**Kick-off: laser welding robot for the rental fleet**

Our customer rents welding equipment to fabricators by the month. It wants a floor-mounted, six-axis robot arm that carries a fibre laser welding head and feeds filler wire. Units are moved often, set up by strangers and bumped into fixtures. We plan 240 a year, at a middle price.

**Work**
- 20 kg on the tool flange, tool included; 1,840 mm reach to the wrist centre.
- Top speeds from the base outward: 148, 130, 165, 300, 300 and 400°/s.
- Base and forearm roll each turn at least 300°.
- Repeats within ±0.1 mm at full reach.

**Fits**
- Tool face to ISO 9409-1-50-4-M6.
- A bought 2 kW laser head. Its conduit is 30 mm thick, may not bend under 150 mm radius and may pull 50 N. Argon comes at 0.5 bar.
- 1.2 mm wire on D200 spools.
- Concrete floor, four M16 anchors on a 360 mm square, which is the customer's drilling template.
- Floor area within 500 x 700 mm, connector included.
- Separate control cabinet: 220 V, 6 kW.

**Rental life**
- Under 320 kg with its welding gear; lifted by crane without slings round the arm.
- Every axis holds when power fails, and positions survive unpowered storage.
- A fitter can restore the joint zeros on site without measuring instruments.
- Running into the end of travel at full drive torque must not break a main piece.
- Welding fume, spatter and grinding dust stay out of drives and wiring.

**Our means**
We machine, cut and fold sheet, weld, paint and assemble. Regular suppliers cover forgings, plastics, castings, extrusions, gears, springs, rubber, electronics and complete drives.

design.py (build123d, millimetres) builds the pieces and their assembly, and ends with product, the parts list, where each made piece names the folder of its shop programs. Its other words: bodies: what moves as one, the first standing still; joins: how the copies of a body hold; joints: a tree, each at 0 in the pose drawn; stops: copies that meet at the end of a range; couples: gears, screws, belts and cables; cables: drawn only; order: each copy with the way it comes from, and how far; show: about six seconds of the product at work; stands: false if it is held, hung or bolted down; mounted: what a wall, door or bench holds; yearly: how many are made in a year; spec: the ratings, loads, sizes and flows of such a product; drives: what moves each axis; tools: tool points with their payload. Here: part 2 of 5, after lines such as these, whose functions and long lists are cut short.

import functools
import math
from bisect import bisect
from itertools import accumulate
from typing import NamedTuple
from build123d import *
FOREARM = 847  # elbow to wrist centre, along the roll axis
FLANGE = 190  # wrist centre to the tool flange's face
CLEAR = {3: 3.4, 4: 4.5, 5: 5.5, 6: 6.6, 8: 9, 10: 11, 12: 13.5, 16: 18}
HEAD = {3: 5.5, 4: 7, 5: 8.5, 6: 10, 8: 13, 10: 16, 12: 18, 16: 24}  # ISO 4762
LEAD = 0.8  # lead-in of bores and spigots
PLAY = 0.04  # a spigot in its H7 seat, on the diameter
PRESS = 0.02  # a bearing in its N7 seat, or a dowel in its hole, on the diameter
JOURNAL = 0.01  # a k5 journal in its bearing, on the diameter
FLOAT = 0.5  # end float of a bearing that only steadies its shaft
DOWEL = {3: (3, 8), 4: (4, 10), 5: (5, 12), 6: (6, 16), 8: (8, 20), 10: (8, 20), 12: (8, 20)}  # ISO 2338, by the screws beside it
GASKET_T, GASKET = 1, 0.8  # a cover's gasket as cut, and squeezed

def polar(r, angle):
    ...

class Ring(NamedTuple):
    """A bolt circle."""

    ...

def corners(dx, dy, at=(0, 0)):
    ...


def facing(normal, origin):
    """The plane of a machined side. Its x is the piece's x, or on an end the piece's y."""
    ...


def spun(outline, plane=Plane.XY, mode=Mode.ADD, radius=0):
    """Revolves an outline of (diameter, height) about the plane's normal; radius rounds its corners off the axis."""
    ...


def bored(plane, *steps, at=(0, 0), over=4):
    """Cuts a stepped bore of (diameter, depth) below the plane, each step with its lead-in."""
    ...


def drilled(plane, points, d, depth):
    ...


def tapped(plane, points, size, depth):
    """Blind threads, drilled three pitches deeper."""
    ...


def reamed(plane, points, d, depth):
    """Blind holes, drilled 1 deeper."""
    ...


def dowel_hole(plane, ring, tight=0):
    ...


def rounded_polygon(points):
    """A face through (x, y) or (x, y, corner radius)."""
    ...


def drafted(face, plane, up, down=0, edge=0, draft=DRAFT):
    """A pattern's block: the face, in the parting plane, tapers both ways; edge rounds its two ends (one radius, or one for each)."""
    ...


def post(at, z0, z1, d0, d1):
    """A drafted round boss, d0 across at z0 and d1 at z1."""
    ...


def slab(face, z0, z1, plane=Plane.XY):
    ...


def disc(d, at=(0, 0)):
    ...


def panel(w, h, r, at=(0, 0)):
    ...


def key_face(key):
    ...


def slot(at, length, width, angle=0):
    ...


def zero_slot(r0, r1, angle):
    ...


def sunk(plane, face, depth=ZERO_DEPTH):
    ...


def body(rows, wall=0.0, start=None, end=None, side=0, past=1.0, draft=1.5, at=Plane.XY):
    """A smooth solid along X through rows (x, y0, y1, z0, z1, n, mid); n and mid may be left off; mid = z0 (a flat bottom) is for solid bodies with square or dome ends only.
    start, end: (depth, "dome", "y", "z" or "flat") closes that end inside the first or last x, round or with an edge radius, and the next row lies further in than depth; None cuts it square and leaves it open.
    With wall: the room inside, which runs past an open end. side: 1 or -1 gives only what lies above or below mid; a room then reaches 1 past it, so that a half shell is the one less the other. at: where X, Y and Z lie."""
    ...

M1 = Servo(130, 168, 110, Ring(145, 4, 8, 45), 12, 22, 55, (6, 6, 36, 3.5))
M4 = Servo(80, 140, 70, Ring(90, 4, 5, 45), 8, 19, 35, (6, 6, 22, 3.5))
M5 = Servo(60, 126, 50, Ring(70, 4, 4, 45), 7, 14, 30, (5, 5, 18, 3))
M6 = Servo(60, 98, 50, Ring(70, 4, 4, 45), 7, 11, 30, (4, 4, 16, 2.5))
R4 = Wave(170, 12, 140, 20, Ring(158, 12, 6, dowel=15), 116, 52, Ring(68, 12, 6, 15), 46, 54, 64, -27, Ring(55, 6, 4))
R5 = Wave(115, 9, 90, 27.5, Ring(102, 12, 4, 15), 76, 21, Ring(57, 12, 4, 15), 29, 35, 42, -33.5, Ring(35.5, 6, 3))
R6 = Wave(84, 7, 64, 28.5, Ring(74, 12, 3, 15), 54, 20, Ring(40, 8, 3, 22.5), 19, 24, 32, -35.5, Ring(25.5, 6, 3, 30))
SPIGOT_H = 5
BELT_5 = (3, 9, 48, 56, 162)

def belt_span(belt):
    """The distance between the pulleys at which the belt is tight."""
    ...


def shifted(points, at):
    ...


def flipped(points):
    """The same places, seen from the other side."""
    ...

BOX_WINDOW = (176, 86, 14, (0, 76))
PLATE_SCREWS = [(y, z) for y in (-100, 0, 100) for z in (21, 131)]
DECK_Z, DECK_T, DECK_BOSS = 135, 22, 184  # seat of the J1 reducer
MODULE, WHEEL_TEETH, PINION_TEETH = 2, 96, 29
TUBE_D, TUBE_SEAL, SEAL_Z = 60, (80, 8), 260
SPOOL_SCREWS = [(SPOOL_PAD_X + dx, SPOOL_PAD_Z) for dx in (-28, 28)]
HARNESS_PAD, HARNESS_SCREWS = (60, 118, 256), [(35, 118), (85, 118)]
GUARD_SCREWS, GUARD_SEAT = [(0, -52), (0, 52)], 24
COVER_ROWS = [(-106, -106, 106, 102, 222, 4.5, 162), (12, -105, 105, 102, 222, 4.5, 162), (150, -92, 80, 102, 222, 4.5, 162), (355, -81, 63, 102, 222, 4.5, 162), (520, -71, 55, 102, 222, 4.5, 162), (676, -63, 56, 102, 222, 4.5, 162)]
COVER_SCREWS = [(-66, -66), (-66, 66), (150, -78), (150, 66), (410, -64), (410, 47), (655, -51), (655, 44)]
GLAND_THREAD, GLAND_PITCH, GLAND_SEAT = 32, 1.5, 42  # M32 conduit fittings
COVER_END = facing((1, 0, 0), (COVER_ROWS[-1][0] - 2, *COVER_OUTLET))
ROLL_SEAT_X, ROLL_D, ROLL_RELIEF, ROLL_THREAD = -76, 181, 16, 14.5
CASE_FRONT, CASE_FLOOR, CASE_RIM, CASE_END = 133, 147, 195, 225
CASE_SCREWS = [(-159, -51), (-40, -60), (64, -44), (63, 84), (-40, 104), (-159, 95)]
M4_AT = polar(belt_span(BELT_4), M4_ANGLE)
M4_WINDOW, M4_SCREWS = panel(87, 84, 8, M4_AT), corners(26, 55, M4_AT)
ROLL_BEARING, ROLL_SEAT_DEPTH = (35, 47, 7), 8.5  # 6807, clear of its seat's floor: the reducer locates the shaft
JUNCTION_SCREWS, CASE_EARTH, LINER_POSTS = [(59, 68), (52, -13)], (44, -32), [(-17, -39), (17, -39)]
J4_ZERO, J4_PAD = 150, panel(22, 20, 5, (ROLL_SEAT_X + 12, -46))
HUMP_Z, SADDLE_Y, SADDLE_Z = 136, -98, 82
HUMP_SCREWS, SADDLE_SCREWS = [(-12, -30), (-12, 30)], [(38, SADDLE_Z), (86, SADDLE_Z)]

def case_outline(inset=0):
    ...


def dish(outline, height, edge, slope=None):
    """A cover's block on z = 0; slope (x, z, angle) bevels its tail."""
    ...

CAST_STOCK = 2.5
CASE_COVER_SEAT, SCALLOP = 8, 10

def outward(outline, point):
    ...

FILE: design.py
def scalloped(plane, outline, points, d, depth):
    """Recesses for screw heads, which open toward the nearest edge of the outline."""
    for point in points:
        with BuildSketch(plane, mode=Mode.PRIVATE) as slot:
            with Locations(Pos(*point) * Rot(0, 0, outward(outline, point))):
                SlotCenterPoint((10, 0), (0, 0), d)
        extrude(slot.sketch, -depth, mode=Mode.SUBTRACT)


@functools.cache
def elbow_cover_forms():
    """The skin, with the stock on its rim, and the room inside."""
    height = CASE_END - CASE_RIM + CAST_STOCK
    room = dish(case_outline(5), height - 4.5, 4).cut(*[post(p, -1, height, 19, 22) for p in CASE_SCREWS])
    return [Pos(0, 0, -CAST_STOCK) * form for form in (dish(case_outline(), height, 9), room)]


def make_elbow_cover():
    top = Plane.XY.offset(CASE_END - CASE_RIM)
    skin, room = elbow_cover_forms()
    with BuildPart() as cover:
        add(skin)
        add(room, mode=Mode.SUBTRACT)
        split(bisect_by=Plane.XY, keep=Keep.TOP)
        drilled(top, CASE_SCREWS, CLEAR[5], 40)
        scalloped(top, case_outline(), CASE_SCREWS, SCALLOP, top.origin.Z - CASE_COVER_SEAT)
    return cover.part


# ---------------------------------------------------------------- neck: z forward from the J4 output's face
NECK_X = ROLL_SEAT_X - R4.output_z
NECK_SKIRT, NECK_L, NECK_WEB, NECK_WALL = R4.output_z - 2, 339, 12, 7.5
NECK_ROWS = [(ROLL_D - 0.5, -NECK_SKIRT - 3), (ROLL_D - 1, -33), (165, -6), (141, 35), (123, 91), (108, 173), (102, 253), (101, NECK_L - 28)]
SKIRT_BORE = R4.flange + 2
SKIRT_IN = [(SKIRT_BORE, -32), (R4.body + 6, -14), (R4.body + 6, -3)]  # over the reducer's screws and its body
NECK_PAD = panel(24, 34, 4, (-67, -19)), 45  # the wedge behind the zero slot, and its height over the parting
COLLAR_D, COLLAR_T, NECK_PILOT, NECK_PILOT_L = 121, 16, 87, 28
# The collar's screws go in from inside the fork, and stand where a driver passes between its ears
COLLAR_BOLTS = Ring(100, 8, 5)
COLLAR_SCREWS = [polar(COLLAR_BOLTS.pcd / 2, side + way * angle) for side in (0, 180) for way in (1, -1) for angle in (40, 73)]
WEB_BORE, WEB_SEAT, WEB_STOCK = 50, 86, 2.5  # the back of the web is faced for the pressure ring
LINER_D, LINER_BORE, LINER_FLANGE, LINER_RECESS, LINER_HUB = 24, 21, 56, 4, 30


def neck_half(rows, *rest):
    points = [(d / 2, 0, z) for d, z in rows]
    return Face(Wire([Edge.make_spline(points), *Wire.make_polygon([points[-1], *((d / 2, 0, z) for d, z in rest), points[0]], close=False).edges()]))


def neck_skin():
    """With the stock on its ends."""
    end = NECK_L + 3
    skin = revolve(neck_half(NECK_ROWS, (COLLAR_D + 5, NECK_L - COLLAR_T + 1), (COLLAR_D + 5, end), (0, end), (0, NECK_ROWS[0][1])), Axis.Z, mode=Mode.PRIVATE)
    return skin.fuse(drafted(NECK_PAD[0], Plane.XZ, 0, NECK_PAD[1], edge=2))


def neck_room():
    rows = [(d - 2 * NECK_WALL, z) for d, z in NECK_ROWS[3:]]
    end, low = NECK_L + 50, -NECK_SKIRT - 45
    mouth, bore, back = NECK_PILOT - 5, WEB_BORE - 6, NECK_WEB + WEB_STOCK
    rest = [(mouth, NECK_L - 22), (mouth, end), (0, end), (0, low), (SKIRT_BORE - 6, low), *((d - 6, z - 3) for d, z in SKIRT_IN), (R4.output - 6, -6), (R4.output - 6, -3), (bore, -3), (bore, back), (136, back)]
    return revolve(neck_half(rows, *rest), Axis.Z, mode=Mode.PRIVATE)


NECK_BACK = facing((0, 0, -1), (0, 0, -NECK_SKIRT))
NECK_FRONT = Plane.XY.offset(NECK_L)
SKIRT_SLOT = zero_slot(80, 98, -J4_ZERO)


def make_neck():
    with BuildPart() as neck:
        add(neck_skin())
        add(neck_room(), mode=Mode.SUBTRACT)
        for end in (NECK_BACK, NECK_FRONT):
            split(bisect_by=end, keep=Keep.BOTTOM)
        spun([(0, -NECK_SKIRT), (SKIRT_BORE + 2 * LEAD, -NECK_SKIRT), (SKIRT_BORE, LEAD - NECK_SKIRT), *SKIRT_IN, (0, -3)], mode=Mode.SUBTRACT)
        bored(NECK_BACK.offset(3 - NECK_SKIRT), (R4.output, 3), (LINER_FLANGE, 3 + LINER_RECESS), (WEB_BORE, NECK_WEB + 8))
        add(slab(disc(WEB_SEAT), NECK_WEB, NECK_WEB + 4), mode=Mode.SUBTRACT)
        drilled(Plane.XY.offset(NECK_WEB), R4.output_bolts.points, CLEAR[R4.output_bolts.size], NECK_WEB)
        drilled(Plane.XY.offset(NECK_WEB), [R4.output_bolts.pin], DOWEL[R4.output_bolts.size][0], NECK_WEB)
        sunk(NECK_BACK, SKIRT_SLOT)
        groove(COLLAR_D, NECK_L - COLLAR_T - 6, NECK_L)
        bored(NECK_FRONT, (NECK_PILOT, NECK_PILOT_L))
        tapped(NECK_FRONT, COLLAR_SCREWS, 5, 14)
        dowel_hole(NECK_FRONT, COLLAR_BOLTS)
    return neck.part


# ---------------------------------------------------------------- fork: origin at the wrist centre, x toward the elbow
FORK_L = FOREARM + NECK_X - NECK_L
FORK_SIDE, FORK_GAP, THROAT = 66, 46.5, 112
FORK_FLANGE, FORK_BORE, FORK_SEAT, FORK_SEAT_L = 12, 76, 113, 7  # the inner flange on the neck, and its faced back
ACCESS_THREAD, ACCESS_PITCH, INSERT_D, INSERT_L = 12, 1.5, 6, 6  # plugs in the throat; steel inserts for the J5 reducer
J5_ZERO, J5_ZERO_D = (-73, 0), 5  # with the wrist straight, a pin goes through a lug of the fork into the wrist body
WRIST_SOCKET_AT = (92, 0)
WRIST_SOCKET_SCREWS = shifted([(0, -24), (0, 24)], WRIST_SOCKET_AT)
FORK_ROWS = [(-80, -95, 95, -75, 75, 5), (60, -95, 95, -75, 75, 5), (205, -93, 93, -74, 74, 5), (265, -80, 80, -69, 69, 3.8), (325, -66, 66, -63, 63, 2.6), (FORK_L + 8, -61, 61, -61, 61, 2)]
FORK_ROOM_ROWS = [(THROAT + 9, -55, 55, -65, 65, 5), (205, -55, 55, -65, 65, 5), (265, -55, 55, -59, 59, 3.6), (325, -55, 55, -56, 56, 2.5), (FORK_L - FORK_FLANGE - 2.5, -55, 55, -55, 55, 2)]
NOSE = [(-10, 77), (-68, 38), (-69, 0)]
SIDE_COVER = [(-67, -37, 22), (-12, -72, 26), (200, -70, 150), (282, -44, 26), (282, 44, 26), (200, 70, 150), (-12, 72, 26), (-67, 37, 22)]
SIDE_SCREWS = [(x, z * way) for x, z in ((-57, 31), (73, 63), (243, 44)) for way in (1, -1)]
SIDE_COVER_H, SIDE_COVER_SLOPE, SIDE_COVER_SEAT = 43, (204, 20), 8
R5_Y = 63  # outer face of the J5 unit's flange
M5_AT = (belt_span(BELT_5), 0)
M5_WINDOW, M5_SCREWS = panel(80, 68, 7, (M5_AT[0] + 5, 0)), corners(20, 44, M5_AT)
CABLE_WINDOW = panel(132, 70, 16, (195, 0))
FORK_FAR = facing((0, 1, 0), (0, FORK_SIDE, 0))
FORK_NEAR = facing((0, -1, 0), (0, -FORK_SIDE, 0))
FORK_BACK = facing((1, 0, 0), (FORK_L, 0, 0))
THROAT_FACE = facing((-1, 0, 0), (THROAT, 0, 0))
FORK_SPIGOT_D = NECK_PILOT - 0.12  # milled, so with more play than a turned spigot
FORK_SPIGOT = [(FORK_SPIGOT_D, 0), (FORK_SPIGOT_D, SPIGOT_H - LEAD), (FORK_SPIGOT_D - 2 * LEAD, SPIGOT_H), (0, SPIGOT_H)]


@functools.cache
def fork_skin():
    """With the stock on its sides and rear."""
    side = FORK_SIDE + 3
    with BuildPart() as skin:
        add(body(FORK_ROWS))
        extrude(Plane.XZ * rounded_polygon([(FORK_L + 20, 90), (10, 90), *NOSE, *((x, -z) for x, z in NOSE[1::-1]), (10, -90), (FORK_L + 20, -90)]), 120, both=True, mode=Mode.INTERSECT)
        extrude(Plane.YZ * rounded_polygon([(side, -90), (side + 2, 0), (side, 90), (-side, 90), (-side - 2, 0), (-side, -90)]), 400, both=True, mode=Mode.INTERSECT)
        add(drafted(panel(24, side - FORK_GAP + 6, 3, (J5_ZERO[0] + 5, 2 - (side + FORK_GAP) / 2)), Plane.XY, 7, 7, edge=2))
        gap = panel(THROAT + 124, 2 * FORK_GAP + 5, 6, (THROAT / 2 - 60, 0))
        for way in (1, -1):
            add(drafted(gap, Plane.XY.offset(way * 90), *((0, 90) if way > 0 else (90, 0)), draft=1.5), mode=Mode.SUBTRACT)
    return skin.part


@functools.cache
def fork_rooms():
    return [body(FORK_ROOM_ROWS, start=(8, "flat")), extrude(Plane.XZ.offset(40) * CABLE_WINDOW, 60, mode=Mode.PRIVATE), slab(disc(FORK_BORE), -FORK_FLANGE - 8, 45, FORK_BACK)]


def make_fork():
    with BuildPart() as fork:
        add(fork_skin())
        for room in fork_rooms():
            add(room, mode=Mode.SUBTRACT)
        for side in (FORK_FAR, FORK_NEAR):
            split(bisect_by=side, keep=Keep.BOTTOM)
        seat = FORK_SIDE - R5_Y + R5.flange_t
        for side, every, thread in ((FORK_FAR, 1, INSERT_D), (FORK_NEAR, 2, 4)):
            bored(side, (R5.flange + 1, seat), (R5.body, 24))
            drilled(side.offset(-seat), R5.bolts.points[::every], thread, 12)
            tapped(side, SIDE_SCREWS, 4, 9)
        drilled(FORK_FAR.offset(-seat), [R5.bolts.pin], DOWEL[4][0], 12)
        extrude(FORK_FAR * M5_WINDOW, -20, mode=Mode.SUBTRACT)
        drilled(FORK_FAR, M5_SCREWS, 4, 16)
        tapped(FORK_NEAR, WRIST_SOCKET_SCREWS, 4, 10)
        drilled(FORK_NEAR, [J5_ZERO], J5_ZERO_D, 24)
        # on the neck
        spun([(0, 20), (140, 20), (140, 0), *FORK_SPIGOT], FORK_BACK, Mode.SUBTRACT)
        drilled(FORK_BACK.offset(-FORK_FLANGE), [(0, 0)], FORK_SEAT, FORK_SEAT_L)
        drilled(FORK_BACK, COLLAR_SCREWS, CLEAR[5], FORK_FLANGE)
        dowel_hole(FORK_BACK, COLLAR_BOLTS, PRESS)
        drilled(THROAT_FACE.offset(4), COLLAR_SCREWS, ACCESS_THREAD, 16)
    return fork.part


@functools.cache
def side_cover_forms():
    """The skin, with the stock on its rim, and the room inside."""
    height, (x, angle) = SIDE_COVER_H + CAST_STOCK, SIDE_COVER_SLOPE
    outline = rounded_polygon(SIDE_COVER)
    room = dish(Face(outline.outer_wire().offset_2d(-4)), height - 4, 5, (x - 1, height - 4, angle)).cut(*[post(p, -1, height, 13, 16) for p in SIDE_SCREWS])
    return [Pos(0, 0, -CAST_STOCK) * form for form in (dish(outline, height, 9, (x, height, angle)), room)]


def make_side_cover():
    top = Plane.XY.offset(SIDE_COVER_H)
    skin, room = side_cover_forms()
    with BuildPart() as cover:
        add(skin)
        add(room, mode=Mode.SUBTRACT)
        split(bisect_by=Plane.XY, keep=Keep.TOP)
        drilled(top, SIDE_SCREWS, CLEAR[4], SIDE_COVER_H)
        drilled(top, SIDE_SCREWS, HEAD[4] + 1.5, SIDE_COVER_H - SIDE_COVER_SEAT)
    return cover.part


# ---------------------------------------------------------------- wrist body: origin at the wrist centre, the flange toward -x
WRIST_R, WRIST_SIDE, WRIST_L, WRIST_SQUARE, WRIST_BORE = 53, 44, 109, 88, 80
SNOUT_BOLTS = Ring(102, 4, 5, 45)
TRUNNION_HOLE, TRUNNION_BOLTS = 66, Ring(75, 6, 4, 30)
WRIST_WEB = 36
WRIST_FAR = facing((0, 1, 0), (0, WRIST_SIDE, 0))
WRIST_NEAR = facing((0, -1, 0), (0, -WRIST_SIDE, 0))
WRIST_FRONT = facing((-1, 0, 0), (-WRIST_L, 0, 0))


def wrist_outline(r, front, half):
    with BuildSketch(mode=Mode.PRIVATE) as outline:
        with BuildLine():
            arc = CenterArc((0, 0), r, -95, 190)
            Polyline(arc @ 1, (-front, half), (-front, -half), arc @ 0)
        make_face()
        fillet(outline.vertices().group_by(Axis.X)[0], 8)
    return outline.face()


@functools.cache
def wrist_skin():
    with BuildPart() as skin:
        add(drafted(wrist_outline(WRIST_R, WRIST_L + 10, WRIST_SQUARE / 2), Plane.XZ, WRIST_SIDE - 1, WRIST_SIDE - 1, edge=5))
        spun([(0, -WRIST_SIDE - 3), (88, -WRIST_SIDE - 3), (92, 0), (88, WRIST_SIDE + 3), (0, WRIST_SIDE + 3)], Plane.XZ)
    return skin.part


def wrist_rooms():
    room = drafted(wrist_outline(WRIST_R - 7, WRIST_L - 17, 38), Plane.XZ, WRIST_WEB - 3, WRIST_WEB - 3, edge=2)
    mouth = spun([(0, -WRIST_L - 50), (WRIST_BORE - 6, -WRIST_L - 50), (WRIST_BORE - 6, -WRIST_L + 22), (0, -WRIST_L + 22)], Plane.YZ, Mode.PRIVATE)
    side = spun([(0, 20), (TRUNNION_HOLE - 6, 20), (TRUNNION_HOLE - 9, 80), (0, 80)], Plane.XZ, Mode.PRIVATE)
    return [room, mouth, side]


def make_wrist_body():
    with BuildPart() as wrist:
        add(wrist_skin())
        for room in wrist_rooms():
            add(room, mode=Mode.SUBTRACT)
        for side in (WRIST_FAR, WRIST_NEAR, WRIST_FRONT):
            split(bisect_by=side, keep=Keep.BOTTOM)
        bored(WRIST_FAR, (R5.output, WRIST_SIDE - R5_Y + R5.output_z))
        drilled(WRIST_FAR, R5.output_bolts.points, CLEAR[4], 14)
        drilled(WRIST_FAR, [R5.output_bolts.pin], DOWEL[4][0], 14)
        reamed(WRIST_NEAR, [J5_ZERO], J5_ZERO_D, 6)
        bored(WRIST_NEAR, (TRUNNION_HOLE, WRIST_SIDE + WRIST_WEB))
        drilled(WRIST_NEAR, TRUNNION_BOLTS.points, 4, 13)
        bored(WRIST_FRONT, (WRIST_BORE, 22))
        tapped(WRIST_FRONT, SNOUT_BOLTS.points, 5, 11)
    return wrist.part


# ---------------------------------------------------------------- J1 gears and cable tube
WHEEL_Z, WHEEL_W, WHEEL_WEB, WHEEL_BORE, WHEEL_RECESS, WHEEL_BOLTS = 217, 18, 9, 76, 164, Ring(90, 6, 6)
PINION_W, PINION_HUB = 22, 40
SHAFT_COLLAR, HUB_OVER = 7, 0.5  # a hub bears on the motor shaft's collar and stands proud of its end
BACKLASH = 0.1
TUBE_BORE, TUBE_FLANGE, TUBE_FLANGE_T, TUBE_BOLTS = 54, 90, 5, Ring(76, 4, 5, 45)
TUBE_PILOT, TUBE_PILOT_L, TUBE_CORD, TUBE_GROOVE = TUBE_D + 2, 14, 2, (58.9, 6, 8.7)  # the O-ring's groove: diameter, from, to
TUBE_L = SEAL_Z - 1 - DECK_Z + SPIGOT_H


def gear_face(teeth):
    """Involute teeth of 20 degrees, one of them on +x."""
    pitch, pressure = MODULE * teeth / 2, math.radians(20)
    base, root, tip = pitch * math.cos(pressure), pitch - 1.25 * MODULE, pitch + MODULE
    involute = lambda r: math.tan(a := math.acos(min(base / r, 1))) - a
    half = lambda r: math.degrees((math.pi * MODULE / 2 - BACKLASH) / (2 * pitch) + involute(pitch) - involute(r))
    low = max(base, root)
    edges = []
    for k in range(teeth):
        at = lambda r, side, k=k: polar(r, 360 * k / teeth + side * half(r))
        for side in (-1, 1):
            edges.append(Edge.make_three_point_arc(*(at(r, side) for r in (low, (low + tip) / 2 - 0.2, tip))))
            if low > root:
                edges.append(Edge.make_line(at(root, side), at(low, side)))
        edges += [Edge.make_line(at(tip, -1), at(tip, 1)), Edge.make_line(at(root, 1), at(root, -1, k + 1))]
    return Face(Wire(edges))


def keyway(motor, z0, z1):
    """Cuts the hub's keyway, toward +x."""
    add(slab(panel(keyway_top(motor), motor.key[0], 0, (keyway_top(motor) / 2, 0)), z0, z1), mode=Mode.SUBTRACT)


def keyway_top(motor):
    return motor.shaft / 2 + motor.key[1] - motor.key[3] + 0.3


def bore_outline(d, z0, z1, lead=0.5):
    """A through bore with both mouths chamfered, from z1 back to z0."""
    return [(d + 2 * lead, z1), (d, z1 - lead), (d, z0 + lead), (d + 2 * lead, z0)]


WHEEL_IN = [(WHEEL_RECESS, WHEEL_W), (WHEEL_RECESS, WHEEL_WEB + 2), (WHEEL_RECESS - 4, WHEEL_WEB)]


def make_centre_wheel():
    with BuildPart() as wheel:
        extrude(gear_face(WHEEL_TEETH), WHEEL_W, dir=(0, 0, 1))
        spun([(0, 0), (0, WHEEL_W), *WHEEL_IN, *bore_outline(WHEEL_BORE, 0, WHEEL_WEB)], mode=Mode.SUBTRACT)
        drilled(Plane.XY.offset(WHEEL_WEB), WHEEL_BOLTS.points, CLEAR[6], WHEEL_WEB)
    return wheel.part


PINION_END = M1.shaft_l + HUB_OVER
PINION_HUB_OUT = [(PINION_HUB - 1, SHAFT_COLLAR), (PINION_HUB, SHAFT_COLLAR + 0.5), (PINION_HUB, PINION_END - PINION_W - 2), (PINION_HUB + 4, PINION_END - PINION_W)]


def make_pinion():
    with BuildPart() as pinion:
        extrude(Plane.XY.offset(PINION_END - PINION_W) * gear_face(PINION_TEETH), PINION_W, dir=(0, 0, 1))
        spun([(0, SHAFT_COLLAR), *PINION_HUB_OUT, (0, PINION_END - PINION_W)])
        spun([(0, SHAFT_COLLAR), (0, PINION_END), *bore_outline(M1.shaft, SHAFT_COLLAR, PINION_END)], mode=Mode.SUBTRACT)
        keyway(M1, 0, PINION_END)
    return pinion.part


# Turned pieces are outlines of (diameter, height): the outside from the lower end up, the inside back down.
TUBE_OUT = [(TUBE_FLANGE - 1, -TUBE_FLANGE_T), (TUBE_FLANGE, 0.5 - TUBE_FLANGE_T), (TUBE_FLANGE, 0), (TUBE_PILOT - PLAY, 0), (TUBE_PILOT - PLAY, TUBE_PILOT_L), (TUBE_D, TUBE_PILOT_L + 3), (TUBE_D, TUBE_L - 2), (TUBE_D - 1.5, TUBE_L)]
TUBE_IN = bore_outline(TUBE_BORE, -TUBE_FLANGE_T, TUBE_L, 1)


def groove(d, z0, z1):
    spun([(d, z0), (d + 8, z0), (d + 8, z1), (d, z1)], mode=Mode.SUBTRACT)


def make_cable_tube():
    with BuildPart() as tube:
        spun(TUBE_OUT + TUBE_IN)
        groove(*TUBE_GROOVE)
        drilled(Plane.XY, TUBE_BOLTS.points, CLEAR[5], TUBE_FLANGE_T)
    return tube.part


# The guard hangs from the turret and turns with it in the standing tube, so that no cable rubs on steel. It carries the clamp of all five cables.
GUARD_D, GUARD_BORE, GUARD_L, GUARD_FLANGE, GUARD_T, GUARD_EAR = 52.6, 47, 142, 88, 3, 16
GUARD_TAPER, GUARD_LIP, GUARD_CLAMP_Z = 2 * GUARD_L * math.tan(math.radians(0.5)), 1.3, -26


def make_cable_guard():
    with BuildPart() as guard:
        with BuildSketch():
            Circle(GUARD_FLANGE / 2)
            SlotCenterPoint((0, 0), GUARD_SCREWS[1], GUARD_EAR)
        extrude(amount=GUARD_T)
        spun([(0, -GUARD_L), (GUARD_D - GUARD_TAPER, -GUARD_L), (GUARD_D, 0), (0, 0)])
        fillet(guard.faces().filter_by(GeomType.CONE).edges().filter_by(GeomType.CIRCLE).sort_by(Axis.Z)[-1], 1)
        spun([(0, -GUARD_L), (GUARD_BORE - GUARD_TAPER, -GUARD_L), (GUARD_BORE, 0), (GUARD_BORE + 0.1, GUARD_T), (0, GUARD_T)], mode=Mode.SUBTRACT)
        fillet(guard.faces().sort_by(Axis.Z)[-1].inner_wires()[0].edges(), GUARD_T - 0.2)
        fillet(guard.faces().sort_by(Axis.Z)[0].edges(), GUARD_LIP)
        drilled(Plane.XY.offset(GUARD_T), GUARD_SCREWS, CLEAR[5], GUARD_T)
    return guard.part


# ---------------------------------------------------------------- roll shaft and liner: z toward the rear, but forward on the liner's flange
ROLL_SHAFT_X = ROLL_SEAT_X - R4.input_z
ROLL_SHAFT_D, ROLL_SHAFT_BORE, ROLL_FLANGE_T = 37, 27, 6
ROLL_JOURNAL = CASE_FLOOR - ROLL_BEARING[2] - 1 - ROLL_SHAFT_X
ROLL_CLIP = CASE_FLOOR + M4.shaft_l + HUB_OVER - ROLL_SHAFT_X
ROLL_SHAFT_L = ROLL_CLIP + 5
ROLL_KEY, ROLL_KEY_Z = (5, 5, 22, 2.5), ROLL_CLIP - 16
CLIP_GROOVE = (33, 1.6)  # DIN 471, 35
ROLL_SHAFT_OUT = [(R4.bore - PLAY - 1, -3), (R4.bore - PLAY, -2.5), (R4.bore - PLAY, 0), (R4.input, 0), (R4.input, ROLL_FLANGE_T), (ROLL_SHAFT_D, ROLL_FLANGE_T), (ROLL_SHAFT_D, ROLL_JOURNAL),
                  (ROLL_BEARING[0] + JOURNAL, ROLL_JOURNAL), (ROLL_BEARING[0] + JOURNAL, ROLL_SHAFT_L - 1), (ROLL_BEARING[0] - 2, ROLL_SHAFT_L)]


def make_roll_shaft():
    with BuildPart() as shaft:
        spun(ROLL_SHAFT_OUT + [(ROLL_SHAFT_BORE, ROLL_SHAFT_L), (ROLL_SHAFT_BORE, -3)])
        groove(CLIP_GROOVE[0], ROLL_CLIP, ROLL_CLIP + CLIP_GROOVE[1])
        drilled(Plane.XY.offset(ROLL_FLANGE_T), R4.input_bolts.points, CLEAR[4], ROLL_FLANGE_T)
        key_seat(ROLL_KEY, ROLL_BEARING[0], ROLL_KEY_Z)
    return shaft.part


def key_plane(key, d, z):
    """The floor of a key's seat on the +x side of a shaft."""
    return Plane((d / 2 - key[3], 0, z), (0, 0, 1), (1, 0, 0))


def key_seat(key, d, z):
    add(slab(key_face(key), 0, key[1], key_plane(key, d, z)), mode=Mode.SUBTRACT)


LINER_GUIDE_X, LINER_SOCKET, LINER_END, GLUE = 189, 44, 48, 0.06
LINER_L = LINER_GUIDE_X + 3 - NECK_X + LINER_SOCKET
LINER_FLANGE_OUT = [(LINER_FLANGE - PLAY - 1, 0.1), (LINER_FLANGE - PLAY, 0.6), (LINER_FLANGE - PLAY, LINER_RECESS - 0.5), (LINER_FLANGE - PLAY - 1, LINER_RECESS), (LINER_HUB, LINER_RECESS), (LINER_HUB, LINER_END - 0.5), (LINER_HUB - 1, LINER_END)]
LINER_FLANGE_IN = [(LINER_BORE + 4, LINER_END), (LINER_BORE, LINER_END - 2), (LINER_BORE, LINER_SOCKET), (LINER_D + GLUE, LINER_SOCKET), (LINER_D + GLUE, 0.6), (LINER_D + GLUE + 1, 0.1)]


def make_liner_flange():
    with BuildPart() as flange:
        spun(LINER_FLANGE_OUT + LINER_FLANGE_IN)
    return flange.part


def make_liner_tube():
    with BuildPart() as tube:
        with BuildSketch():
            Circle(LINER_D / 2)
            Circle(LINER_BORE / 2, mode=Mode.SUBTRACT)
        extrude(amount=LINER_L)
    return tube.part


# The guide stands still on two posts. The liner's end turns in it, and the leads bend over its round lip.
LINER_GUIDE_T, LINER_SEAT, LINER_MOUTH, LINER_LIP = 10, (LINER_D + 0.3, 4), 20, 4
LINER_GUIDE = [(19, 19, 18), (-19, 19, 18), (-19, -14, 10), (-25, -31, 10), (-25, -47, 7), (25, -47, 7), (25, -31, 10), (19, -14, 10)]


def make_liner_guide():
    top = Plane.XY.offset(LINER_GUIDE_T)
    with BuildPart() as guide:
        add(slab(rounded_polygon(LINER_GUIDE), 0, LINER_GUIDE_T))
        drilled(top, [(0, 0)], LINER_MOUTH, LINER_GUIDE_T)
        fillet(guide.faces().sort_by(Axis.Z)[-1].inner_wires()[0].edges(), LINER_LIP)
        bored(facing((0, 0, -1), (0, 0, 0)), LINER_SEAT)
        drilled(top, LINER_POSTS, CLEAR[5], LINER_GUIDE_T)
    return guide.part


# ---------------------------------------------------------------- wrist: trunnion and its bearing cap, snout, drive hub, tool flange
WRIST_BEARING = (40, 52, 7)  # 6808, with its trunnion and cap
TRUNNION_FLANGE, TRUNNION_T, TRUNNION_BORE, TRUNNION_SEAT = 84, 5, 32, 12
# The g6 journal slides in its bearing: the J5 reducer locates the wrist.
TRUNNION_END = TRUNNION_SEAT + WRIST_BEARING[2] + 1
TRUNNION_OUT = [(TRUNNION_HOLE - PLAY - 1, -4), (TRUNNION_HOLE - PLAY, -3.5), (TRUNNION_HOLE - PLAY, 0), (TRUNNION_FLANGE, 0), (TRUNNION_FLANGE, TRUNNION_T), (43, TRUNNION_T), (43, TRUNNION_SEAT - FLOAT),
                (WRIST_BEARING[0] - PRESS, TRUNNION_SEAT - FLOAT), (WRIST_BEARING[0] - PRESS, TRUNNION_END - 0.8), (WRIST_BEARING[0] - 1.6, TRUNNION_END)]
TRUNNION_IN = bore_outline(TRUNNION_BORE, -4, TRUNNION_END, 1.5)
CAP_Y, CAP_T = R5_Y - R5.flange_t, 12
CAP_FLOOR = WRIST_SIDE + TRUNNION_SEAT + WRIST_BEARING[2] - CAP_Y
CAP_BOLTS = R5.bolts._replace(count=6)
CAP_PILOT, CAP_BORE = 3, WRIST_BEARING[1] - PRESS
CAP_OUT = [(R5.body - PLAY - 1, -CAP_PILOT), (R5.body - PLAY, 0.5 - CAP_PILOT), (R5.body - PLAY, 0), (R5.flange, 0), (R5.flange, CAP_T - 0.5), (R5.flange - 1, CAP_T)]
CAP_IN = [(49, CAP_T), (48, CAP_T - 0.5), (48, CAP_FLOOR), (CAP_BORE, CAP_FLOOR), (CAP_BORE, LEAD), (CAP_BORE + 2 * LEAD, 0), (TRUNNION_FLANGE + 1, 0), (TRUNNION_FLANGE + 1, -CAP_PILOT)]


def make_trunnion():
    with BuildPart() as trunnion:
        spun(TRUNNION_OUT + TRUNNION_IN)
        drilled(Plane.XY.offset(TRUNNION_T), TRUNNION_BOLTS.points, CLEAR[4], TRUNNION_T)
    return trunnion.part


def make_bearing_cap():
    with BuildPart() as cap:
        spun(CAP_OUT + CAP_IN)
        drilled(Plane.XY.offset(CAP_T), CAP_BOLTS.points, CLEAR[4], CAP_T)
    return cap.part

TOOL_T = 10
R6_X = -FLANGE + TOOL_T + R6.output_z
SNOUT_D, SNOUT_T, SNOUT_BLANK = 86, 10, 120
SNOUT_SEAT = R6_X + WRIST_L
SNOUT_END = SNOUT_SEAT - 4
SNOUT_SQUARE = panel(WRIST_SQUARE, WRIST_SQUARE, 8)
SNOUT_OUT = [(WRIST_BORE - PLAY - 1.6, SNOUT_END), (WRIST_BORE - PLAY, SNOUT_END + 0.8), (WRIST_BORE - PLAY, SNOUT_SEAT), (SNOUT_BLANK, SNOUT_SEAT), (SNOUT_BLANK, SNOUT_SEAT + SNOUT_T),
             (SNOUT_D, SNOUT_SEAT + SNOUT_T), (SNOUT_D, -1), (SNOUT_D - 2, 0)]
SNOUT_IN = [(R6.body + 1.6, 0), (R6.body, -0.8), (R6.body, -R6.depth - 2), (M6.pilot, -R6.depth - 2), (M6.pilot, SNOUT_END + 0.5), (M6.pilot + 1, SNOUT_END)]
SNOUT_EARTH = (0, 35)
SNOUT_BACK = facing((0, 0, -1), (0, 0, SNOUT_END))
SNOUT_SLOT, TOOL_SLOT, J6_SLOT_L = zero_slot(39, 52, 180), zero_slot(27.5, 41, 180), 6  # the zero of J6


def make_snout():
    with BuildPart() as snout:
        spun(SNOUT_OUT + SNOUT_IN)
        add(slab(SNOUT_SQUARE, SNOUT_END, 0), mode=Mode.INTERSECT)
        drilled(Plane.XY.offset(SNOUT_SEAT + SNOUT_T), SNOUT_BOLTS.points, CLEAR[5], SNOUT_T)
        tapped(Plane.XY, R6.bolts.points, 3, 10)
        dowel_hole(Plane.XY, R6.bolts)
        sunk(Plane.XY, SNOUT_SLOT, J6_SLOT_L)
        tapped(SNOUT_BACK, M6.bolts.points, 4, 10)
        tapped(SNOUT_BACK, [SNOUT_EARTH], 3, 7)
    return snout.part


HUB_T, HUB_L = 6, 11  # drive hub of J6
HUB_OUT = [(R6.input - 1, -HUB_T), (R6.input, 0.5 - HUB_T), (R6.input, 0), (R6.bore - PLAY, 0), (R6.bore - PLAY, HUB_L - 0.5), (R6.bore - PLAY - 1, HUB_L)]
HUB_IN = bore_outline(M6.shaft, -HUB_T, HUB_L)


def make_drive_hub():
    with BuildPart() as hub:
        spun(HUB_OUT + HUB_IN)
        drilled(Plane.XY, R6.input_bolts.points, CLEAR[3], HUB_T)
        keyway(M6, -HUB_T, HUB_L)
    return hub.part


TOOL_RIM, TOOL_RECESS, TOOL_BOLTS, TOOL_PIN = 63, 31.5, Ring(50, 4, 6, 45), (0, -25)  # ISO 9409-1-50-4-M6
TOOL_OUT = [(TOOL_RIM - 1, -3), (TOOL_RIM, -2.5), (TOOL_RIM, TOOL_T - 0.5), (TOOL_RIM - 1, TOOL_T)]
TOOL_IN = [(TOOL_RECESS + 1, TOOL_T), (TOOL_RECESS, TOOL_T - 0.5), (TOOL_RECESS, TOOL_T - 5), (26, TOOL_T - 5), (26, 0), (R6.output, 0), (R6.output, -2.5), (R6.output + 1, -3)]
TOOL_CBORE = 4


def make_tool_flange():
    face = Plane.XY.offset(TOOL_T)
    with BuildPart() as flange:
        spun(TOOL_OUT + TOOL_IN)
        drilled(face, R6.output_bolts.points, CLEAR[3], TOOL_T)
        drilled(face, R6.output_bolts.points, 6, TOOL_CBORE)
        drilled(face, TOOL_BOLTS.points, 6, TOOL_T + 3)
        drilled(face, [TOOL_PIN], 6, TOOL_T + 3)
        drilled(face, [R6.output_bolts.pin], DOWEL[3][0], TOOL_T)
        sunk(face, TOOL_SLOT, J6_SLOT_L)
    return flange.part


# ---------------------------------------------------------------- welding head: z up along the beam, x toward the wrist
HEAD_TILT = 26
HEAD_IN_WRIST = Pos(-216, 0, 135) * Rot(0, 90 - HEAD_TILT, 0)
HEAD_HALF, SPACER_T, LEG_T, BRACKET_T, BRACKET_W = 26, 12, 16, 12, 64
HEAD_SCREWS, LEG_END = corners(18, 14, (0, -92)), -114  # a driver passes the foot of the bracket
HEAD_PINS, HEAD_DOWEL = [(-18, -92), (18, -92)], (5, 30)
HEAD_SEAT = facing((1, 0, 0), (HEAD_HALF, 0, 0))
SPACER = panel(52, 108, 4, (0, -62))
BRACKET_FACE = facing((1, 0, 0), (-FLANGE, 0, 0))
BRACKET_LEG = Plane(HEAD_IN_WRIST * HEAD_SEAT.offset(SPACER_T + LEG_T).location)


def bracket_profile(stock=0):
    at = lambda x, z: tuple((HEAD_IN_WRIST * Pos(x, 0, z)).position)[::2]
    outer, inner = HEAD_HALF + SPACER_T, HEAD_HALF + SPACER_T + LEG_T
    root = (-FLANGE - BRACKET_T - at(inner, 0)[0]) / math.cos(math.radians(HEAD_TILT))
    return rounded_polygon([(stock - FLANGE, -32), (stock - FLANGE, at(outer, 0)[1]), at(outer, 0), at(outer, LEG_END), at(inner, LEG_END), (*at(inner, root), 9), (-FLANGE - BRACKET_T, -32)])


def make_head_bracket():
    with BuildPart() as bracket:
        extrude(Plane.XZ * bracket_profile(), BRACKET_W / 2, both=True)
        spun([(0, 0), (TOOL_RECESS - PLAY, 0), (TOOL_RECESS - PLAY, 2.5), (TOOL_RECESS - PLAY - 1, 3), (0, 3)], BRACKET_FACE)
        drilled(BRACKET_FACE, TOOL_BOLTS.points, CLEAR[6], BRACKET_T)
        drilled(BRACKET_FACE, flipped([TOOL_PIN]), 6 - PRESS, BRACKET_T)
        drilled(BRACKET_LEG, HEAD_SCREWS, CLEAR[5], LEG_T)
        drilled(BRACKET_LEG, HEAD_PINS, HEAD_DOWEL[0] - PRESS, LEG_T)
    return bracket.part


def make_head_spacer():
    with BuildPart() as plate:
        extrude(SPACER, SPACER_T)
        drilled(Plane.XY.offset(SPACER_T), HEAD_SCREWS, CLEAR[5], SPACER_T)
        drilled(Plane.XY.offset(SPACER_T), HEAD_PINS, HEAD_DOWEL[0], SPACER_T)
    return plate.part


HEAD_LOW, HEAD_TOP, BARREL_L, NOZZLE_L = -148, 262, 114, 24
BARREL_OUT = [(18, -BARREL_L), (20, 1 - BARREL_L), (20, 0), (14.4, 0), (14.4, 2), (16, 2), (16, 9.2), (14.4, 10)]
BARREL_IN = [(11, 10), (11, 12 - BARREL_L), (12, 12 - BARREL_L), (12, -BARREL_L)]
NOZZLE_OUT = [(7, -NOZZLE_L), (16, -9), (16, 0), (10.4, 0), (10.4, 2), (12, 2), (12, 7.2), (10.4, 8)]
NOZZLE_BORE = 5


def make_nozzle_tube():
    with BuildPart() as tube:
        spun(BARREL_OUT + BARREL_IN)
    return tube.part


def make_nozzle():
    with BuildPart() as nozzle:
        spun(NOZZLE_OUT + [(NOZZLE_BORE, 8), (NOZZLE_BORE, -NOZZLE_L)])
    return nozzle.part


# The holder slides and turns on the nozzle tube, and the wire nozzle slides in it, to set the wire on the spot
FOCUS, WIRE_ANGLE = HEAD_LOW - BARREL_L - NOZZLE_L - 10, 30
WIRE_HOLDER_Z, WIRE_HOLDER_T, WIRE_TUBE_D, WIRE_TIP, WIRE_SOCKET, SLIT = -255, 10, 6, 14, 72, 4
WIRE_AXIS = Plane((0, 0, FOCUS - WIRE_HOLDER_Z), (1, 0, 0), (0, *polar(1, 90 + WIRE_ANGLE)))
WIRE_HOLDER = [(x * way, y, r) for way in (1, -1) for x, y, r in [(7, -38, 3), (7, -17, 8), (14.5, -8, 9), (14.5, 7, 5), (9, 12, 6), (9, 24, 2)][::way]]
WIRE_CLAMP = facing((1, 0, 0), (9, 18.5, WIRE_HOLDER_T / 2))
WIRE_LOCK = facing((1, 0, 0), (7, (WIRE_AXIS.origin.Z - WIRE_HOLDER_T / 2) * math.tan(math.radians(WIRE_ANGLE)), WIRE_HOLDER_T / 2))
WIRE_HOLDER_BORE = BARREL_OUT[1][0] + 0.05


def make_wire_holder():
    with BuildPart() as holder:
        add(slab(pierced(rounded_polygon(WIRE_HOLDER), (WIRE_HOLDER_BORE, [(0, 0)]), panel(SLIT, 30, 0, (0, 15))), 0, WIRE_HOLDER_T))
        drilled(WIRE_CLAMP, [(0, 0)], CLEAR[4], 9)
        drilled(WIRE_CLAMP, [(0, 0)], 4, 18)
        drilled(WIRE_AXIS.offset(WIRE_SOCKET), [(0, 0)], WIRE_TUBE_D + 0.1, WIRE_SOCKET)
        drilled(WIRE_LOCK, [(0, 0)], 4, 7)
    return holder.part


# ---------------------------------------------------------------- spool spindle and wire guide
SPOOL_AT, SPOOL_ARM_T = (160, 360), 6
SPOOL_D, SPOOL_W, SPOOL_BORE = 200, 55, 51  # D200 spool, ISO 544
SPINDLE_D, SPINDLE_SEAT, SPINDLE_L, SPINDLE_BORE, SPINDLE_FLOOR = 50, 14, 104, 36, 28
FELT_T, COLLAR_L = 3, 11
SPINDLE_THREAD = SPINDLE_SEAT + SPOOL_W + 1
SPINDLE_OUT = [(74, 0), (76, 1), (76, SPINDLE_SEAT), (SPINDLE_D, SPINDLE_SEAT), (SPINDLE_D, SPINDLE_L - 2), (SPINDLE_D - 4, SPINDLE_L)]
SPINDLE_IN = [(SPINDLE_BORE + 1, SPINDLE_L), (SPINDLE_BORE, SPINDLE_L - 0.5), (SPINDLE_BORE, SPINDLE_FLOOR), (CLEAR[10], SPINDLE_FLOOR), (CLEAR[10], 0)]
COLLAR_OUT = [(74, 0), (76, 1), (76, COLLAR_L - 1), (74, COLLAR_L)]
GUIDE_OUT = [(10.4, -14), (12, -13.2), (12, -2), (10.4, -2), (10.4, 0), (22, 0), (22, 38), (18, 40), (18, 70), (13, 74), (13, 91), (11, 92)]
GUIDE_IN = [(8.2, 92), (8.2, 50), (5, 50), (5, -14)]
COLLAR_LOCK, GUIDE_LOCK = facing((0, 1, 0), (0, COLLAR_OUT[1][0] / 2, COLLAR_L / 2)), facing((1, 0, 0), (GUIDE_OUT[8][0] / 2, 0, 60))  # set screws


def make_spindle():
    with BuildPart() as spindle:
        spun(SPINDLE_OUT + SPINDLE_IN)
    return spindle.part


def make_spool_collar():
    with BuildPart() as collar:
        spun(COLLAR_OUT + [(SPINDLE_D, COLLAR_L), (SPINDLE_D, 0)])
        drilled(COLLAR_LOCK, [(0, 0)], 5, 15)
    return collar.part


def make_wire_guide():
    with BuildPart() as guide:
        spun(GUIDE_OUT + GUIDE_IN)
        drilled(GUIDE_LOCK, [(0, 0)], 4, 7)
    return guide.part


# ---------------------------------------------------------------- sheet metal
class Flange(NamedTuple):
    """Hangs on the edge a to b of its parent, to the right of it. Its face has x outward from the bend and y along the edge; a positive angle folds up."""

    a: tuple
    b: tuple
    angle: float
    face: Face
    flanges: tuple = ()

    @property
    def edge(self):
        return Pos(*self.a) * Rot(0, 0, math.degrees(math.atan2(self.b[1] - self.a[1], self.b[0] - self.a[0])) - 90)

    @property
    def length(self):
        return math.dist(self.a, self.b)


class Sheet(NamedTuple):
    t: float
    radius: float
    face: Face
    flanges: tuple = ()

    def bend_axis(self, flange):
        return self.t + self.radius if flange.angle > 0 else -self.radius

    def place(self, flange):
        z = self.bend_axis(flange)
        return flange.edge * Pos(0, 0, z) * Rot(0, -flange.angle, 0) * Pos(0, 0, -z)


def folded(sheet, at=Location()):
    """Adds the sheet's face, and each of its bends and flanges."""
    extrude(at * sheet.face, sheet.t, dir=Plane(at).z_dir)
    for flange in sheet.flanges:
        cut = Face(Wire.make_polygon([(0, 0, 0), (0, flange.length, 0), (0, flange.length, sheet.t), (0, 0, sheet.t)]))
        add(at * flange.edge * Solid.revolve(cut, abs(flange.angle), Axis((0, 0, sheet.bend_axis(flange)), (0, -math.copysign(1, flange.angle), 0))))
        folded(sheet._replace(face=flange.face, flanges=flange.flanges), at * sheet.place(flange))


def pierced(face, *holes):
    """Holes are faces, or (diameter, places)."""
    cuts = [cut for hole in holes for cut in ([disc(hole[0], p) for p in hole[1]] if isinstance(hole, tuple) else [hole])]
    return face.cut(*cuts).faces()[0] if cuts else face


def strip(x1, y0, y1, r=0):
    return rounded_polygon([(0, y0), (x1, y0, r), (x1, y1, r), (0, y1)])


# connector plate, with the hatch that carries the battery board
PLATE_T, SOCKET_AT, SOCKET_CUT, EARTH_AT = 4, (0, 53), (112, 36), (72, 100)
SOCKET_SCREWS = corners(65, 16, SOCKET_AT)
BOARD_AT, BOARD_SIZE, BOARD_T, STANDOFF_L = (-14, 102), (112, 30), 1.6, 10
BOARD_HOLES, BATTERY_PLUG, CELL_PEGS = corners(52, 11), (42, 0), [(5.25, -6), (-41.25, 6)]
PLATE_OUTLINE, HATCH_OUTLINE, HATCH_WINDOW, HATCH_SCREWS = panel(222, 130, 8, (0, 76)), panel(140, 43, 4), panel(116, 33, 2), corners(64, 11)
CONNECTOR_PLATE = Sheet(PLATE_T, 0, pierced(PLATE_OUTLINE, panel(*SOCKET_CUT, 2, SOCKET_AT), Pos(*BOARD_AT) * HATCH_WINDOW, (CLEAR[5], PLATE_SCREWS), (CLEAR[6], [EARTH_AT])))
HATCH = Sheet(3, 0, pierced(HATCH_OUTLINE, (CLEAR[4], HATCH_SCREWS), (CLEAR[3], BOARD_HOLES)))


def make_connector_plate():
    with BuildPart() as plate:
        folded(CONNECTOR_PLATE)
        drilled(Plane.XY.offset(PLATE_T), SOCKET_SCREWS + shifted(HATCH_SCREWS, BOARD_AT), 4, PLATE_T)
    return plate.part


def make_battery_hatch():
    with BuildPart() as hatch:
        folded(HATCH)
    return hatch.part


def rim_gasket(outline, width, screws, size, boss):
    """A band inside the outline, with a tongue to each screw."""
    tongues = [Pos(*point) * Rot(0, 0, outward(outline, point)) * slot((10, 0), boss + 20, boss) for point in screws]
    window = pierced(Face(outline.outer_wire().offset_2d(-width)), *tongues)
    return Sheet(GASKET_T, 0, pierced(outline, window, (CLEAR[size], screws)))


HARNESS_RIM = [(-105, -106, 104), *((x, y0, 20) for x, y0, *_ in COVER_ROWS[1:-1]), *((COVER_END.origin.X, y, 10) for y in COVER_ROWS[-1][1:3]), *((x, y1, 20) for x, _, y1, *_ in COVER_ROWS[-2:0:-1]), (-105, 106, 104)]
PLATE_GASKET = Sheet(GASKET_T, 0, pierced(PLATE_OUTLINE, panel(*BOX_WINDOW), (CLEAR[5], PLATE_SCREWS)))
HATCH_GASKET = Sheet(GASKET_T, 0, pierced(HATCH_OUTLINE, HATCH_WINDOW, (CLEAR[4], HATCH_SCREWS)))
HARNESS_GASKET = rim_gasket(rounded_polygon(HARNESS_RIM), 9, COVER_SCREWS, 5, 22)
ELBOW_GASKET = rim_gasket(case_outline(), 7, CASE_SCREWS, 5, 14)
SIDE_GASKET = rim_gasket(rounded_polygon(SIDE_COVER), 5, SIDE_SCREWS, 4, 12)


def make_gasket(sheet):
    with BuildPart() as gasket:
        folded(sheet)
    return gasket.part


# under the heads of the J4 output screws
PRESSURE_RING = Sheet(3, 0, pierced(disc(WEB_SEAT - 2), disc(WEB_BORE + 2), (CLEAR[R4.output_bolts.size], R4.output_bolts.points)))


def make_pressure_ring():
    with BuildPart() as ring:
        folded(PRESSURE_RING)
    return ring.part


def make_battery_board():
    with BuildPart() as board:
        extrude(pierced(panel(*BOARD_SIZE, 0), (3.2, BOARD_HOLES), (2.6, CELL_PEGS)), BOARD_T)
    return board.part


RATING_PLATE = Sheet(1, 0, panel(96, 72, 4))


def make_rating_plate():
    with BuildPart() as plate:
        folded(RATING_PLATE)
    return plate.part


# motor plates, slotted to tighten the belts; the roll motor's laps its window all round, on flange sealant
ROLL_PLATE_HALF = [(-48, 48, 8), (-36, 48, 3), (-36, 64, 8), (36, 64, 8), (36, 48, 3), (48, 48, 8)]
ROLL_PLATE = Sheet(6, 0, pierced(rounded_polygon(ROLL_PLATE_HALF + [(x, -y, r) for x, y, r in ROLL_PLATE_HALF[::-1]]), (M4.pilot + 0.3, [(0, 0)]), *(slot(p, 10, 6) for p in shifted(M4_SCREWS, (-M4_AT[0], -M4_AT[1])))))
BEND_PLATE = Sheet(5, 0, pierced(panel(64, 104, 8), (M5.pilot + 0.3, [(0, 0)]), *(slot(p, 9, 5) for p in shifted(M5_SCREWS, (-M5_AT[0], 0)))))


def make_roll_motor_plate():
    with BuildPart() as plate:
        folded(ROLL_PLATE)
        drilled(Plane.XY.offset(ROLL_PLATE.t), M4.bolts.points, M4.bolts.size, ROLL_PLATE.t)
    return plate.part


def make_bend_motor_plate():
    with BuildPart() as plate:
        folded(BEND_PLATE)
        drilled(Plane.XY.offset(BEND_PLATE.t), M5.bolts.points, M5.bolts.size, BEND_PLATE.t)
    return plate.part


BEND_R = 10  # inside the bends of 6 mm S355

# harness bracket: a foot on the turret, an upright for the arm's conduit, and a shelf that fends the laser's conduit off the turret
CONDUIT_D, TRUNK_D, ENCODER_D, WIRE_LINER_D = 30, 22, 7, 8
POWER_D = {1: 12, 2: 14, 3: 10, 4: 7, 5: 7, 6: 7}  # by motor
TRUNK_HOLE = (44, 64)
SHELF = Flange((72, 0), (72, 96), -90, rounded_polygon([(0, 0), (22, 0, 10), (76, -92, 20), (76, -172, 30), (152, -172, 30), (152, -84, 40), (46, 96, 12), (0, 96)]))
UPRIGHT = Flange((48, 10), (-48, 10), 90, pierced(strip(72, 0, 96), (GLAND_THREAD + 0.5, [TRUNK_HOLE])), (SHELF,))
HARNESS_BRACKET = Sheet(6, BEND_R, rounded_polygon([(-48, 10), (-48, -16, 6), (48, -16, 6), (48, 10)]), (UPRIGHT,))
HARNESS_HOLES = shifted(HARNESS_SCREWS, (-HARNESS_PAD[0], -HARNESS_PAD[1]))


def make_harness_bracket():
    with BuildPart() as bracket:
        folded(HARNESS_BRACKET)
        drilled(Plane.XY.offset(HARNESS_BRACKET.t), HARNESS_HOLES, CLEAR[6], HARNESS_BRACKET.t)
    return bracket.part


# spool arm, drawn where it stands on the turret's side
GUIDE_HOLE = (28, 26)
GUIDE_TAB = Flange((312, 521), (236, 521), 90, pierced(strip(50, 0, 76, 8), (12.5, [GUIDE_HOLE])))
SPOOL_ARM = Sheet(SPOOL_ARM_T, BEND_R, pierced(rounded_polygon([(-6, 185, 4), (88, 185, 8), (205, 372, 30), (218, 440, 40), (260, 500, 8), (312, 500, 6), GUIDE_TAB.a, GUIDE_TAB.b, (172, 436, 40), (112, 392, 30), (10, 230, 6), (-26, 230, 4)]),
                                          (CLEAR[8], SPOOL_SCREWS), (CLEAR[10], [SPOOL_AT])), (GUIDE_TAB,))


def make_spool_arm():
    with BuildPart() as arm:
        folded(SPOOL_ARM)
    return arm.part


# feeder bracket: a top plate on the hump, a side down to its pad, and a tongue for the conduit rail
FEEDER_T, CONDUIT_Y, RAIL_RISE = 6, 35, 5
FEEDER_Z = HUMP_Z + FEEDER_T
FEEDER_SCREWS = [(x, y) for x in (14, 92) for y in (-72, 50)]
FEED_AT = (52, -26)
FEED_SCREWS = corners(26, 12, FEED_AT)
RAIL_SCREWS = [(30, 27), (70, 27)]
SIDE_Y, SIDE_X, SIDE_TOP = SADDLE_Y + BEND_R, (-10, 106), HUMP_Z - BEND_R
FEEDER_SIDE = Flange((SIDE_X[0], SIDE_Y), (SIDE_X[1], SIDE_Y), -90, pierced(rounded_polygon([(0, 0), (26, 0, 8), (SIDE_TOP - SADDLE_Z + 14, 30, 8), (SIDE_TOP - SADDLE_Z + 14, 116, 8), (0, 116)]),
                                                                          *(slot((SIDE_TOP - z, x - SIDE_X[0]), 9, CLEAR[6]) for x, z in SADDLE_SCREWS)))
TONGUE = Flange((-64, CONDUIT_Y + 27), (-64, CONDUIT_Y - 49), RAIL_RISE, rounded_polygon([(0, 0), (34, 0, 20), (86, 7, 6), (86, 47, 6), (34, 76, 20), (0, 76)]))
FEEDER_BRACKET = Sheet(FEEDER_T, BEND_R, pierced(rounded_polygon([(SIDE_X[0], SIDE_Y), (SIDE_X[1], SIDE_Y), (SIDE_X[1], TONGUE.a[1], 6), TONGUE.a, TONGUE.b, (-56, TONGUE.b[1], 6), (-40, -60, 10), (SIDE_X[0], -80)]), (CLEAR[6], HUMP_SCREWS), (11, FEED_SCREWS)), (FEEDER_SIDE, TONGUE))


def make_feeder_bracket():
    with BuildPart() as bracket:
        folded(FEEDER_BRACKET)
        drilled(Plane.XY.offset(FEEDER_T), FEEDER_SCREWS, 5, FEEDER_T)
        drilled(Plane(FEEDER_BRACKET.place(TONGUE)).offset(FEEDER_T), RAIL_SCREWS, 5, FEEDER_T)
    return bracket.part


RAIL, RAIL_L, RAIL_START = 20, 440, 14
RAIL_SECTION = [(x * way, y * way) for way in (1, -1) for x, y in ((10, -10), (10, -3), (8.2, -3), (8.2, -5.5), (4.5, -5.5), (4.5, 5.5), (8.2, 5.5), (8.2, 3), (10, 3), (10, 10))]
HOLDER_AT = [(212, 0), (422, 0)]


def make_conduit_rail():
    with BuildPart() as rail:
        extrude(Plane.YZ * rounded_polygon(RAIL_SECTION), RAIL_L)
        drilled(Plane.XY.offset(RAIL / 2), [(x - RAIL_START, 0) for x, _ in RAIL_SCREWS], CLEAR[5], RAIL)
        tapped(Plane.XY.offset(RAIL / 2), HOLDER_AT, 5, 11)
    return rail.part


# feeder case and lid: trays with the same side view, one inside the other
FEEDER_VIEW = [(-56, FEEDER_Z), (128, FEEDER_Z), (128, 311), (-30, 311), (-56, 280)]
FEEDER_BACK, FEEDER_FACE, CASE_DEPTH, LID_DEPTH = 70, -120, 112, 94
WIRE_Y, WIRE_Z, CONDUIT_Z = -52, 228, 208
WINDOW, LATCH_AT, LATCH_CUT = (102, 70, 6, (42, 216)), (-88, 226), (16, 38)
LATCH_TRAVEL, BOLT_W, BOLT_TIP, BOLT_BITE = 7, 10, 16, 5.5  # the latch's bolt drops behind a hook of the case
HINGE_AT, HINGE_L, HINGE_T = (50, FEEDER_FACE + LID_DEPTH, FEEDER_VIEW[2][1] + 6.5), 120, 2  # on the top
CASE_HINGE_SCREWS, LID_SCREWS = ([(HINGE_AT[0] + dx, HINGE_AT[1] + dy) for dx in (-45, 45)] for dy in (14, -30))
LEAD_SOCKET, SOCKET_THREAD, KEY_HOLE, CLINCH_HOLE, BUSH_HOLE = (20, 270), 12, 12, 5.4, CONDUIT_D + 8


def tray(outside, t, depths, trim, face_holes=(), way=1):
    """A sheet with a flange on each side of an outline; trim(face, side, place) gives a flange its holes and tabs, place(depth, along) their places."""
    inset, count = 2 * t, len(outside)
    sides = [(Vector(outside[(k + 1) % count]) - Vector(outside[k])).normalized() for k in range(count)]
    turns = [math.tan(math.radians(sides[k - 1].get_angle(sides[k])) / 2) for k in range(count)]
    points = [tuple(Vector(outside[k]) + sides[k] * inset * turns[k] + Vector(-sides[k].Y, sides[k].X) * inset)[:2] for k in range(count)]
    flanges = []
    for k, depth in enumerate(depths):
        a, b = (tuple(Vector(points[(k + end) % count]) + sides[k] * t * (1 - 2 * end))[:2] for end in (0, 1))
        along, length = 0 if abs(sides[k].X) > 0.5 else 1, math.dist(a, b)
        place = lambda deep, at: (deep - inset, abs(at - a[along]))
        low, high = 0.2 - t * (1 + turns[k]), length - 0.2 + t * (1 + turns[(k + 1) % count])  # beyond its reliefs the flange closes the corners
        if depth:
            face = rounded_polygon([(0, 0), (t, 0), (t, low), (depth - inset, low), (depth - inset, high), (t, high), (t, length), (0, length)])
            flanges.append(Flange(a, b, 90 * way, trim(face, k, place)))
    return Sheet(t, t, pierced(rounded_polygon(points), *face_holes), tuple(flanges))


def case_hook():
    """As (y, z): a tongue of the front wall, which reaches under the latch."""
    root, throat, tip = FEEDER_BACK - CASE_DEPTH + 2, LATCH_AT[0] - BOLT_W / 2 - 0.2, LATCH_AT[1] - BOLT_TIP
    return [(root, tip - 20), (throat - 8, tip - 20, 4), (throat - 8, tip + BOLT_BITE, 4), (throat, tip + BOLT_BITE), (throat, tip - 2, 1), (root, tip - 2)]


def trim_case(face, side, place):
    flat = lambda d, points: (d, [place(FEEDER_BACK - y, x) for x, y in points])
    upright = lambda d, y, z: (d, [place(FEEDER_BACK - y, z)])
    if side == 4:
        face = (face + rounded_polygon([(*place(FEEDER_BACK - y, z), *r) for y, z, *r in case_hook()])).faces()[0]
    holes = {0: [flat(CLEAR[5], FEEDER_SCREWS + FEED_SCREWS), flat(13, HUMP_SCREWS)], 1: [upright(BUSH_HOLE, CONDUIT_Y, CONDUIT_Z), upright(SOCKET_THREAD + 0.2, *LEAD_SOCKET)],
             2: [flat(KEY_HOLE, FEEDER_SCREWS[1::2]), flat(CLINCH_HOLE, CASE_HINGE_SCREWS)], 4: [upright(BUSH_HOLE, CONDUIT_Y, CONDUIT_Z)]}
    return pierced(face, *holes.get(side, ()))


def trim_lid(face, side, place):
    """The slots let the wire's liners out as the lid swings up."""
    way_out = slot(place(WIRE_Y - FEEDER_FACE + 23, WIRE_Z - 2), 60, 16)
    holes = {1: [way_out], 2: [(CLINCH_HOLE, [place(y - FEEDER_FACE, x) for x, y in LID_SCREWS])], 4: [way_out, panel(*LATCH_CUT, 1, place(LATCH_AT[0] - FEEDER_FACE, LATCH_AT[1]))]}
    return pierced(face, *holes.get(side, ()))


LID_T, LID_GAP = 1.5, 0.5
LID_VIEW = [(x + (LID_T + LID_GAP) * dx, z + (LID_T + LID_GAP) * dz) for (x, z), (dx, dz) in zip(FEEDER_VIEW, ((-1, -1.5), (1, -1.5), (1, 1), (-0.47, 1), (-1, 0.37)))]
FEEDER_CASE = tray(FEEDER_VIEW, 2, (FEEDER_BACK - FEEDER_FACE - LID_T - 0.25, *[CASE_DEPTH] * 4), trim_case)  # the lid shuts on the edge of its floor
FEEDER_LID = tray(LID_VIEW, LID_T, (0, *[LID_DEPTH] * 4), trim_lid, [panel(*WINDOW)], -1)
CASE_PLANE, LID_PLANE = facing((0, -1, 0), (0, FEEDER_BACK, 0)), facing((0, -1, 0), (0, FEEDER_FACE + LID_T, 0))
PANE = Sheet(3, 0, panel(WINDOW[0] + 20, WINDOW[1] + 20, 8))


def make_feeder_case():
    with BuildPart() as case:
        folded(FEEDER_CASE)
    return case.part


def make_feeder_lid():
    with BuildPart() as lid:
        folded(FEEDER_LID)
    return lid.part


def make_feeder_pane():
    with BuildPart() as pane:
        folded(PANE)
    return pane.part


# ---------------------------------------------------------------- bought pieces, to their catalogue sizes
GAP = 0.9  # between the fixed and the turning part of a unit, on the diameter
RACE = 4  # a reducer's main bearing, a step that holds its output both ways
CAP_L, SOCKET_L, OUTLET_L, OUTLETS = 30, 12, 5, (12, 8)  # the outlets of a small motor: power, encoder


class Plug(NamedTuple):
    """Angled servo plug: its thread, and the height and length of its outlet."""

    thread: float
    height: float
    length: float


MOTOR_PLUGS = Plug(32, 31, 36), Plug(22, 27, 30)  # power, encoder


def end_thread(motor):
    return 8 if motor.shaft > 15 else 5


def sockets(motor):
    """The power and the encoder socket of a 130 frame motor."""
    return [Plane((motor.frame / 2, y, 58 - motor.length), (0, 0, 1), (1, 0, 0)) for y in (24, -24)]


def outlets(motor):
    """The two lead outlets in the rear cap of a small motor."""
    return [(x, 0, -motor.length - OUTLET_L) for x in (8, -8)]
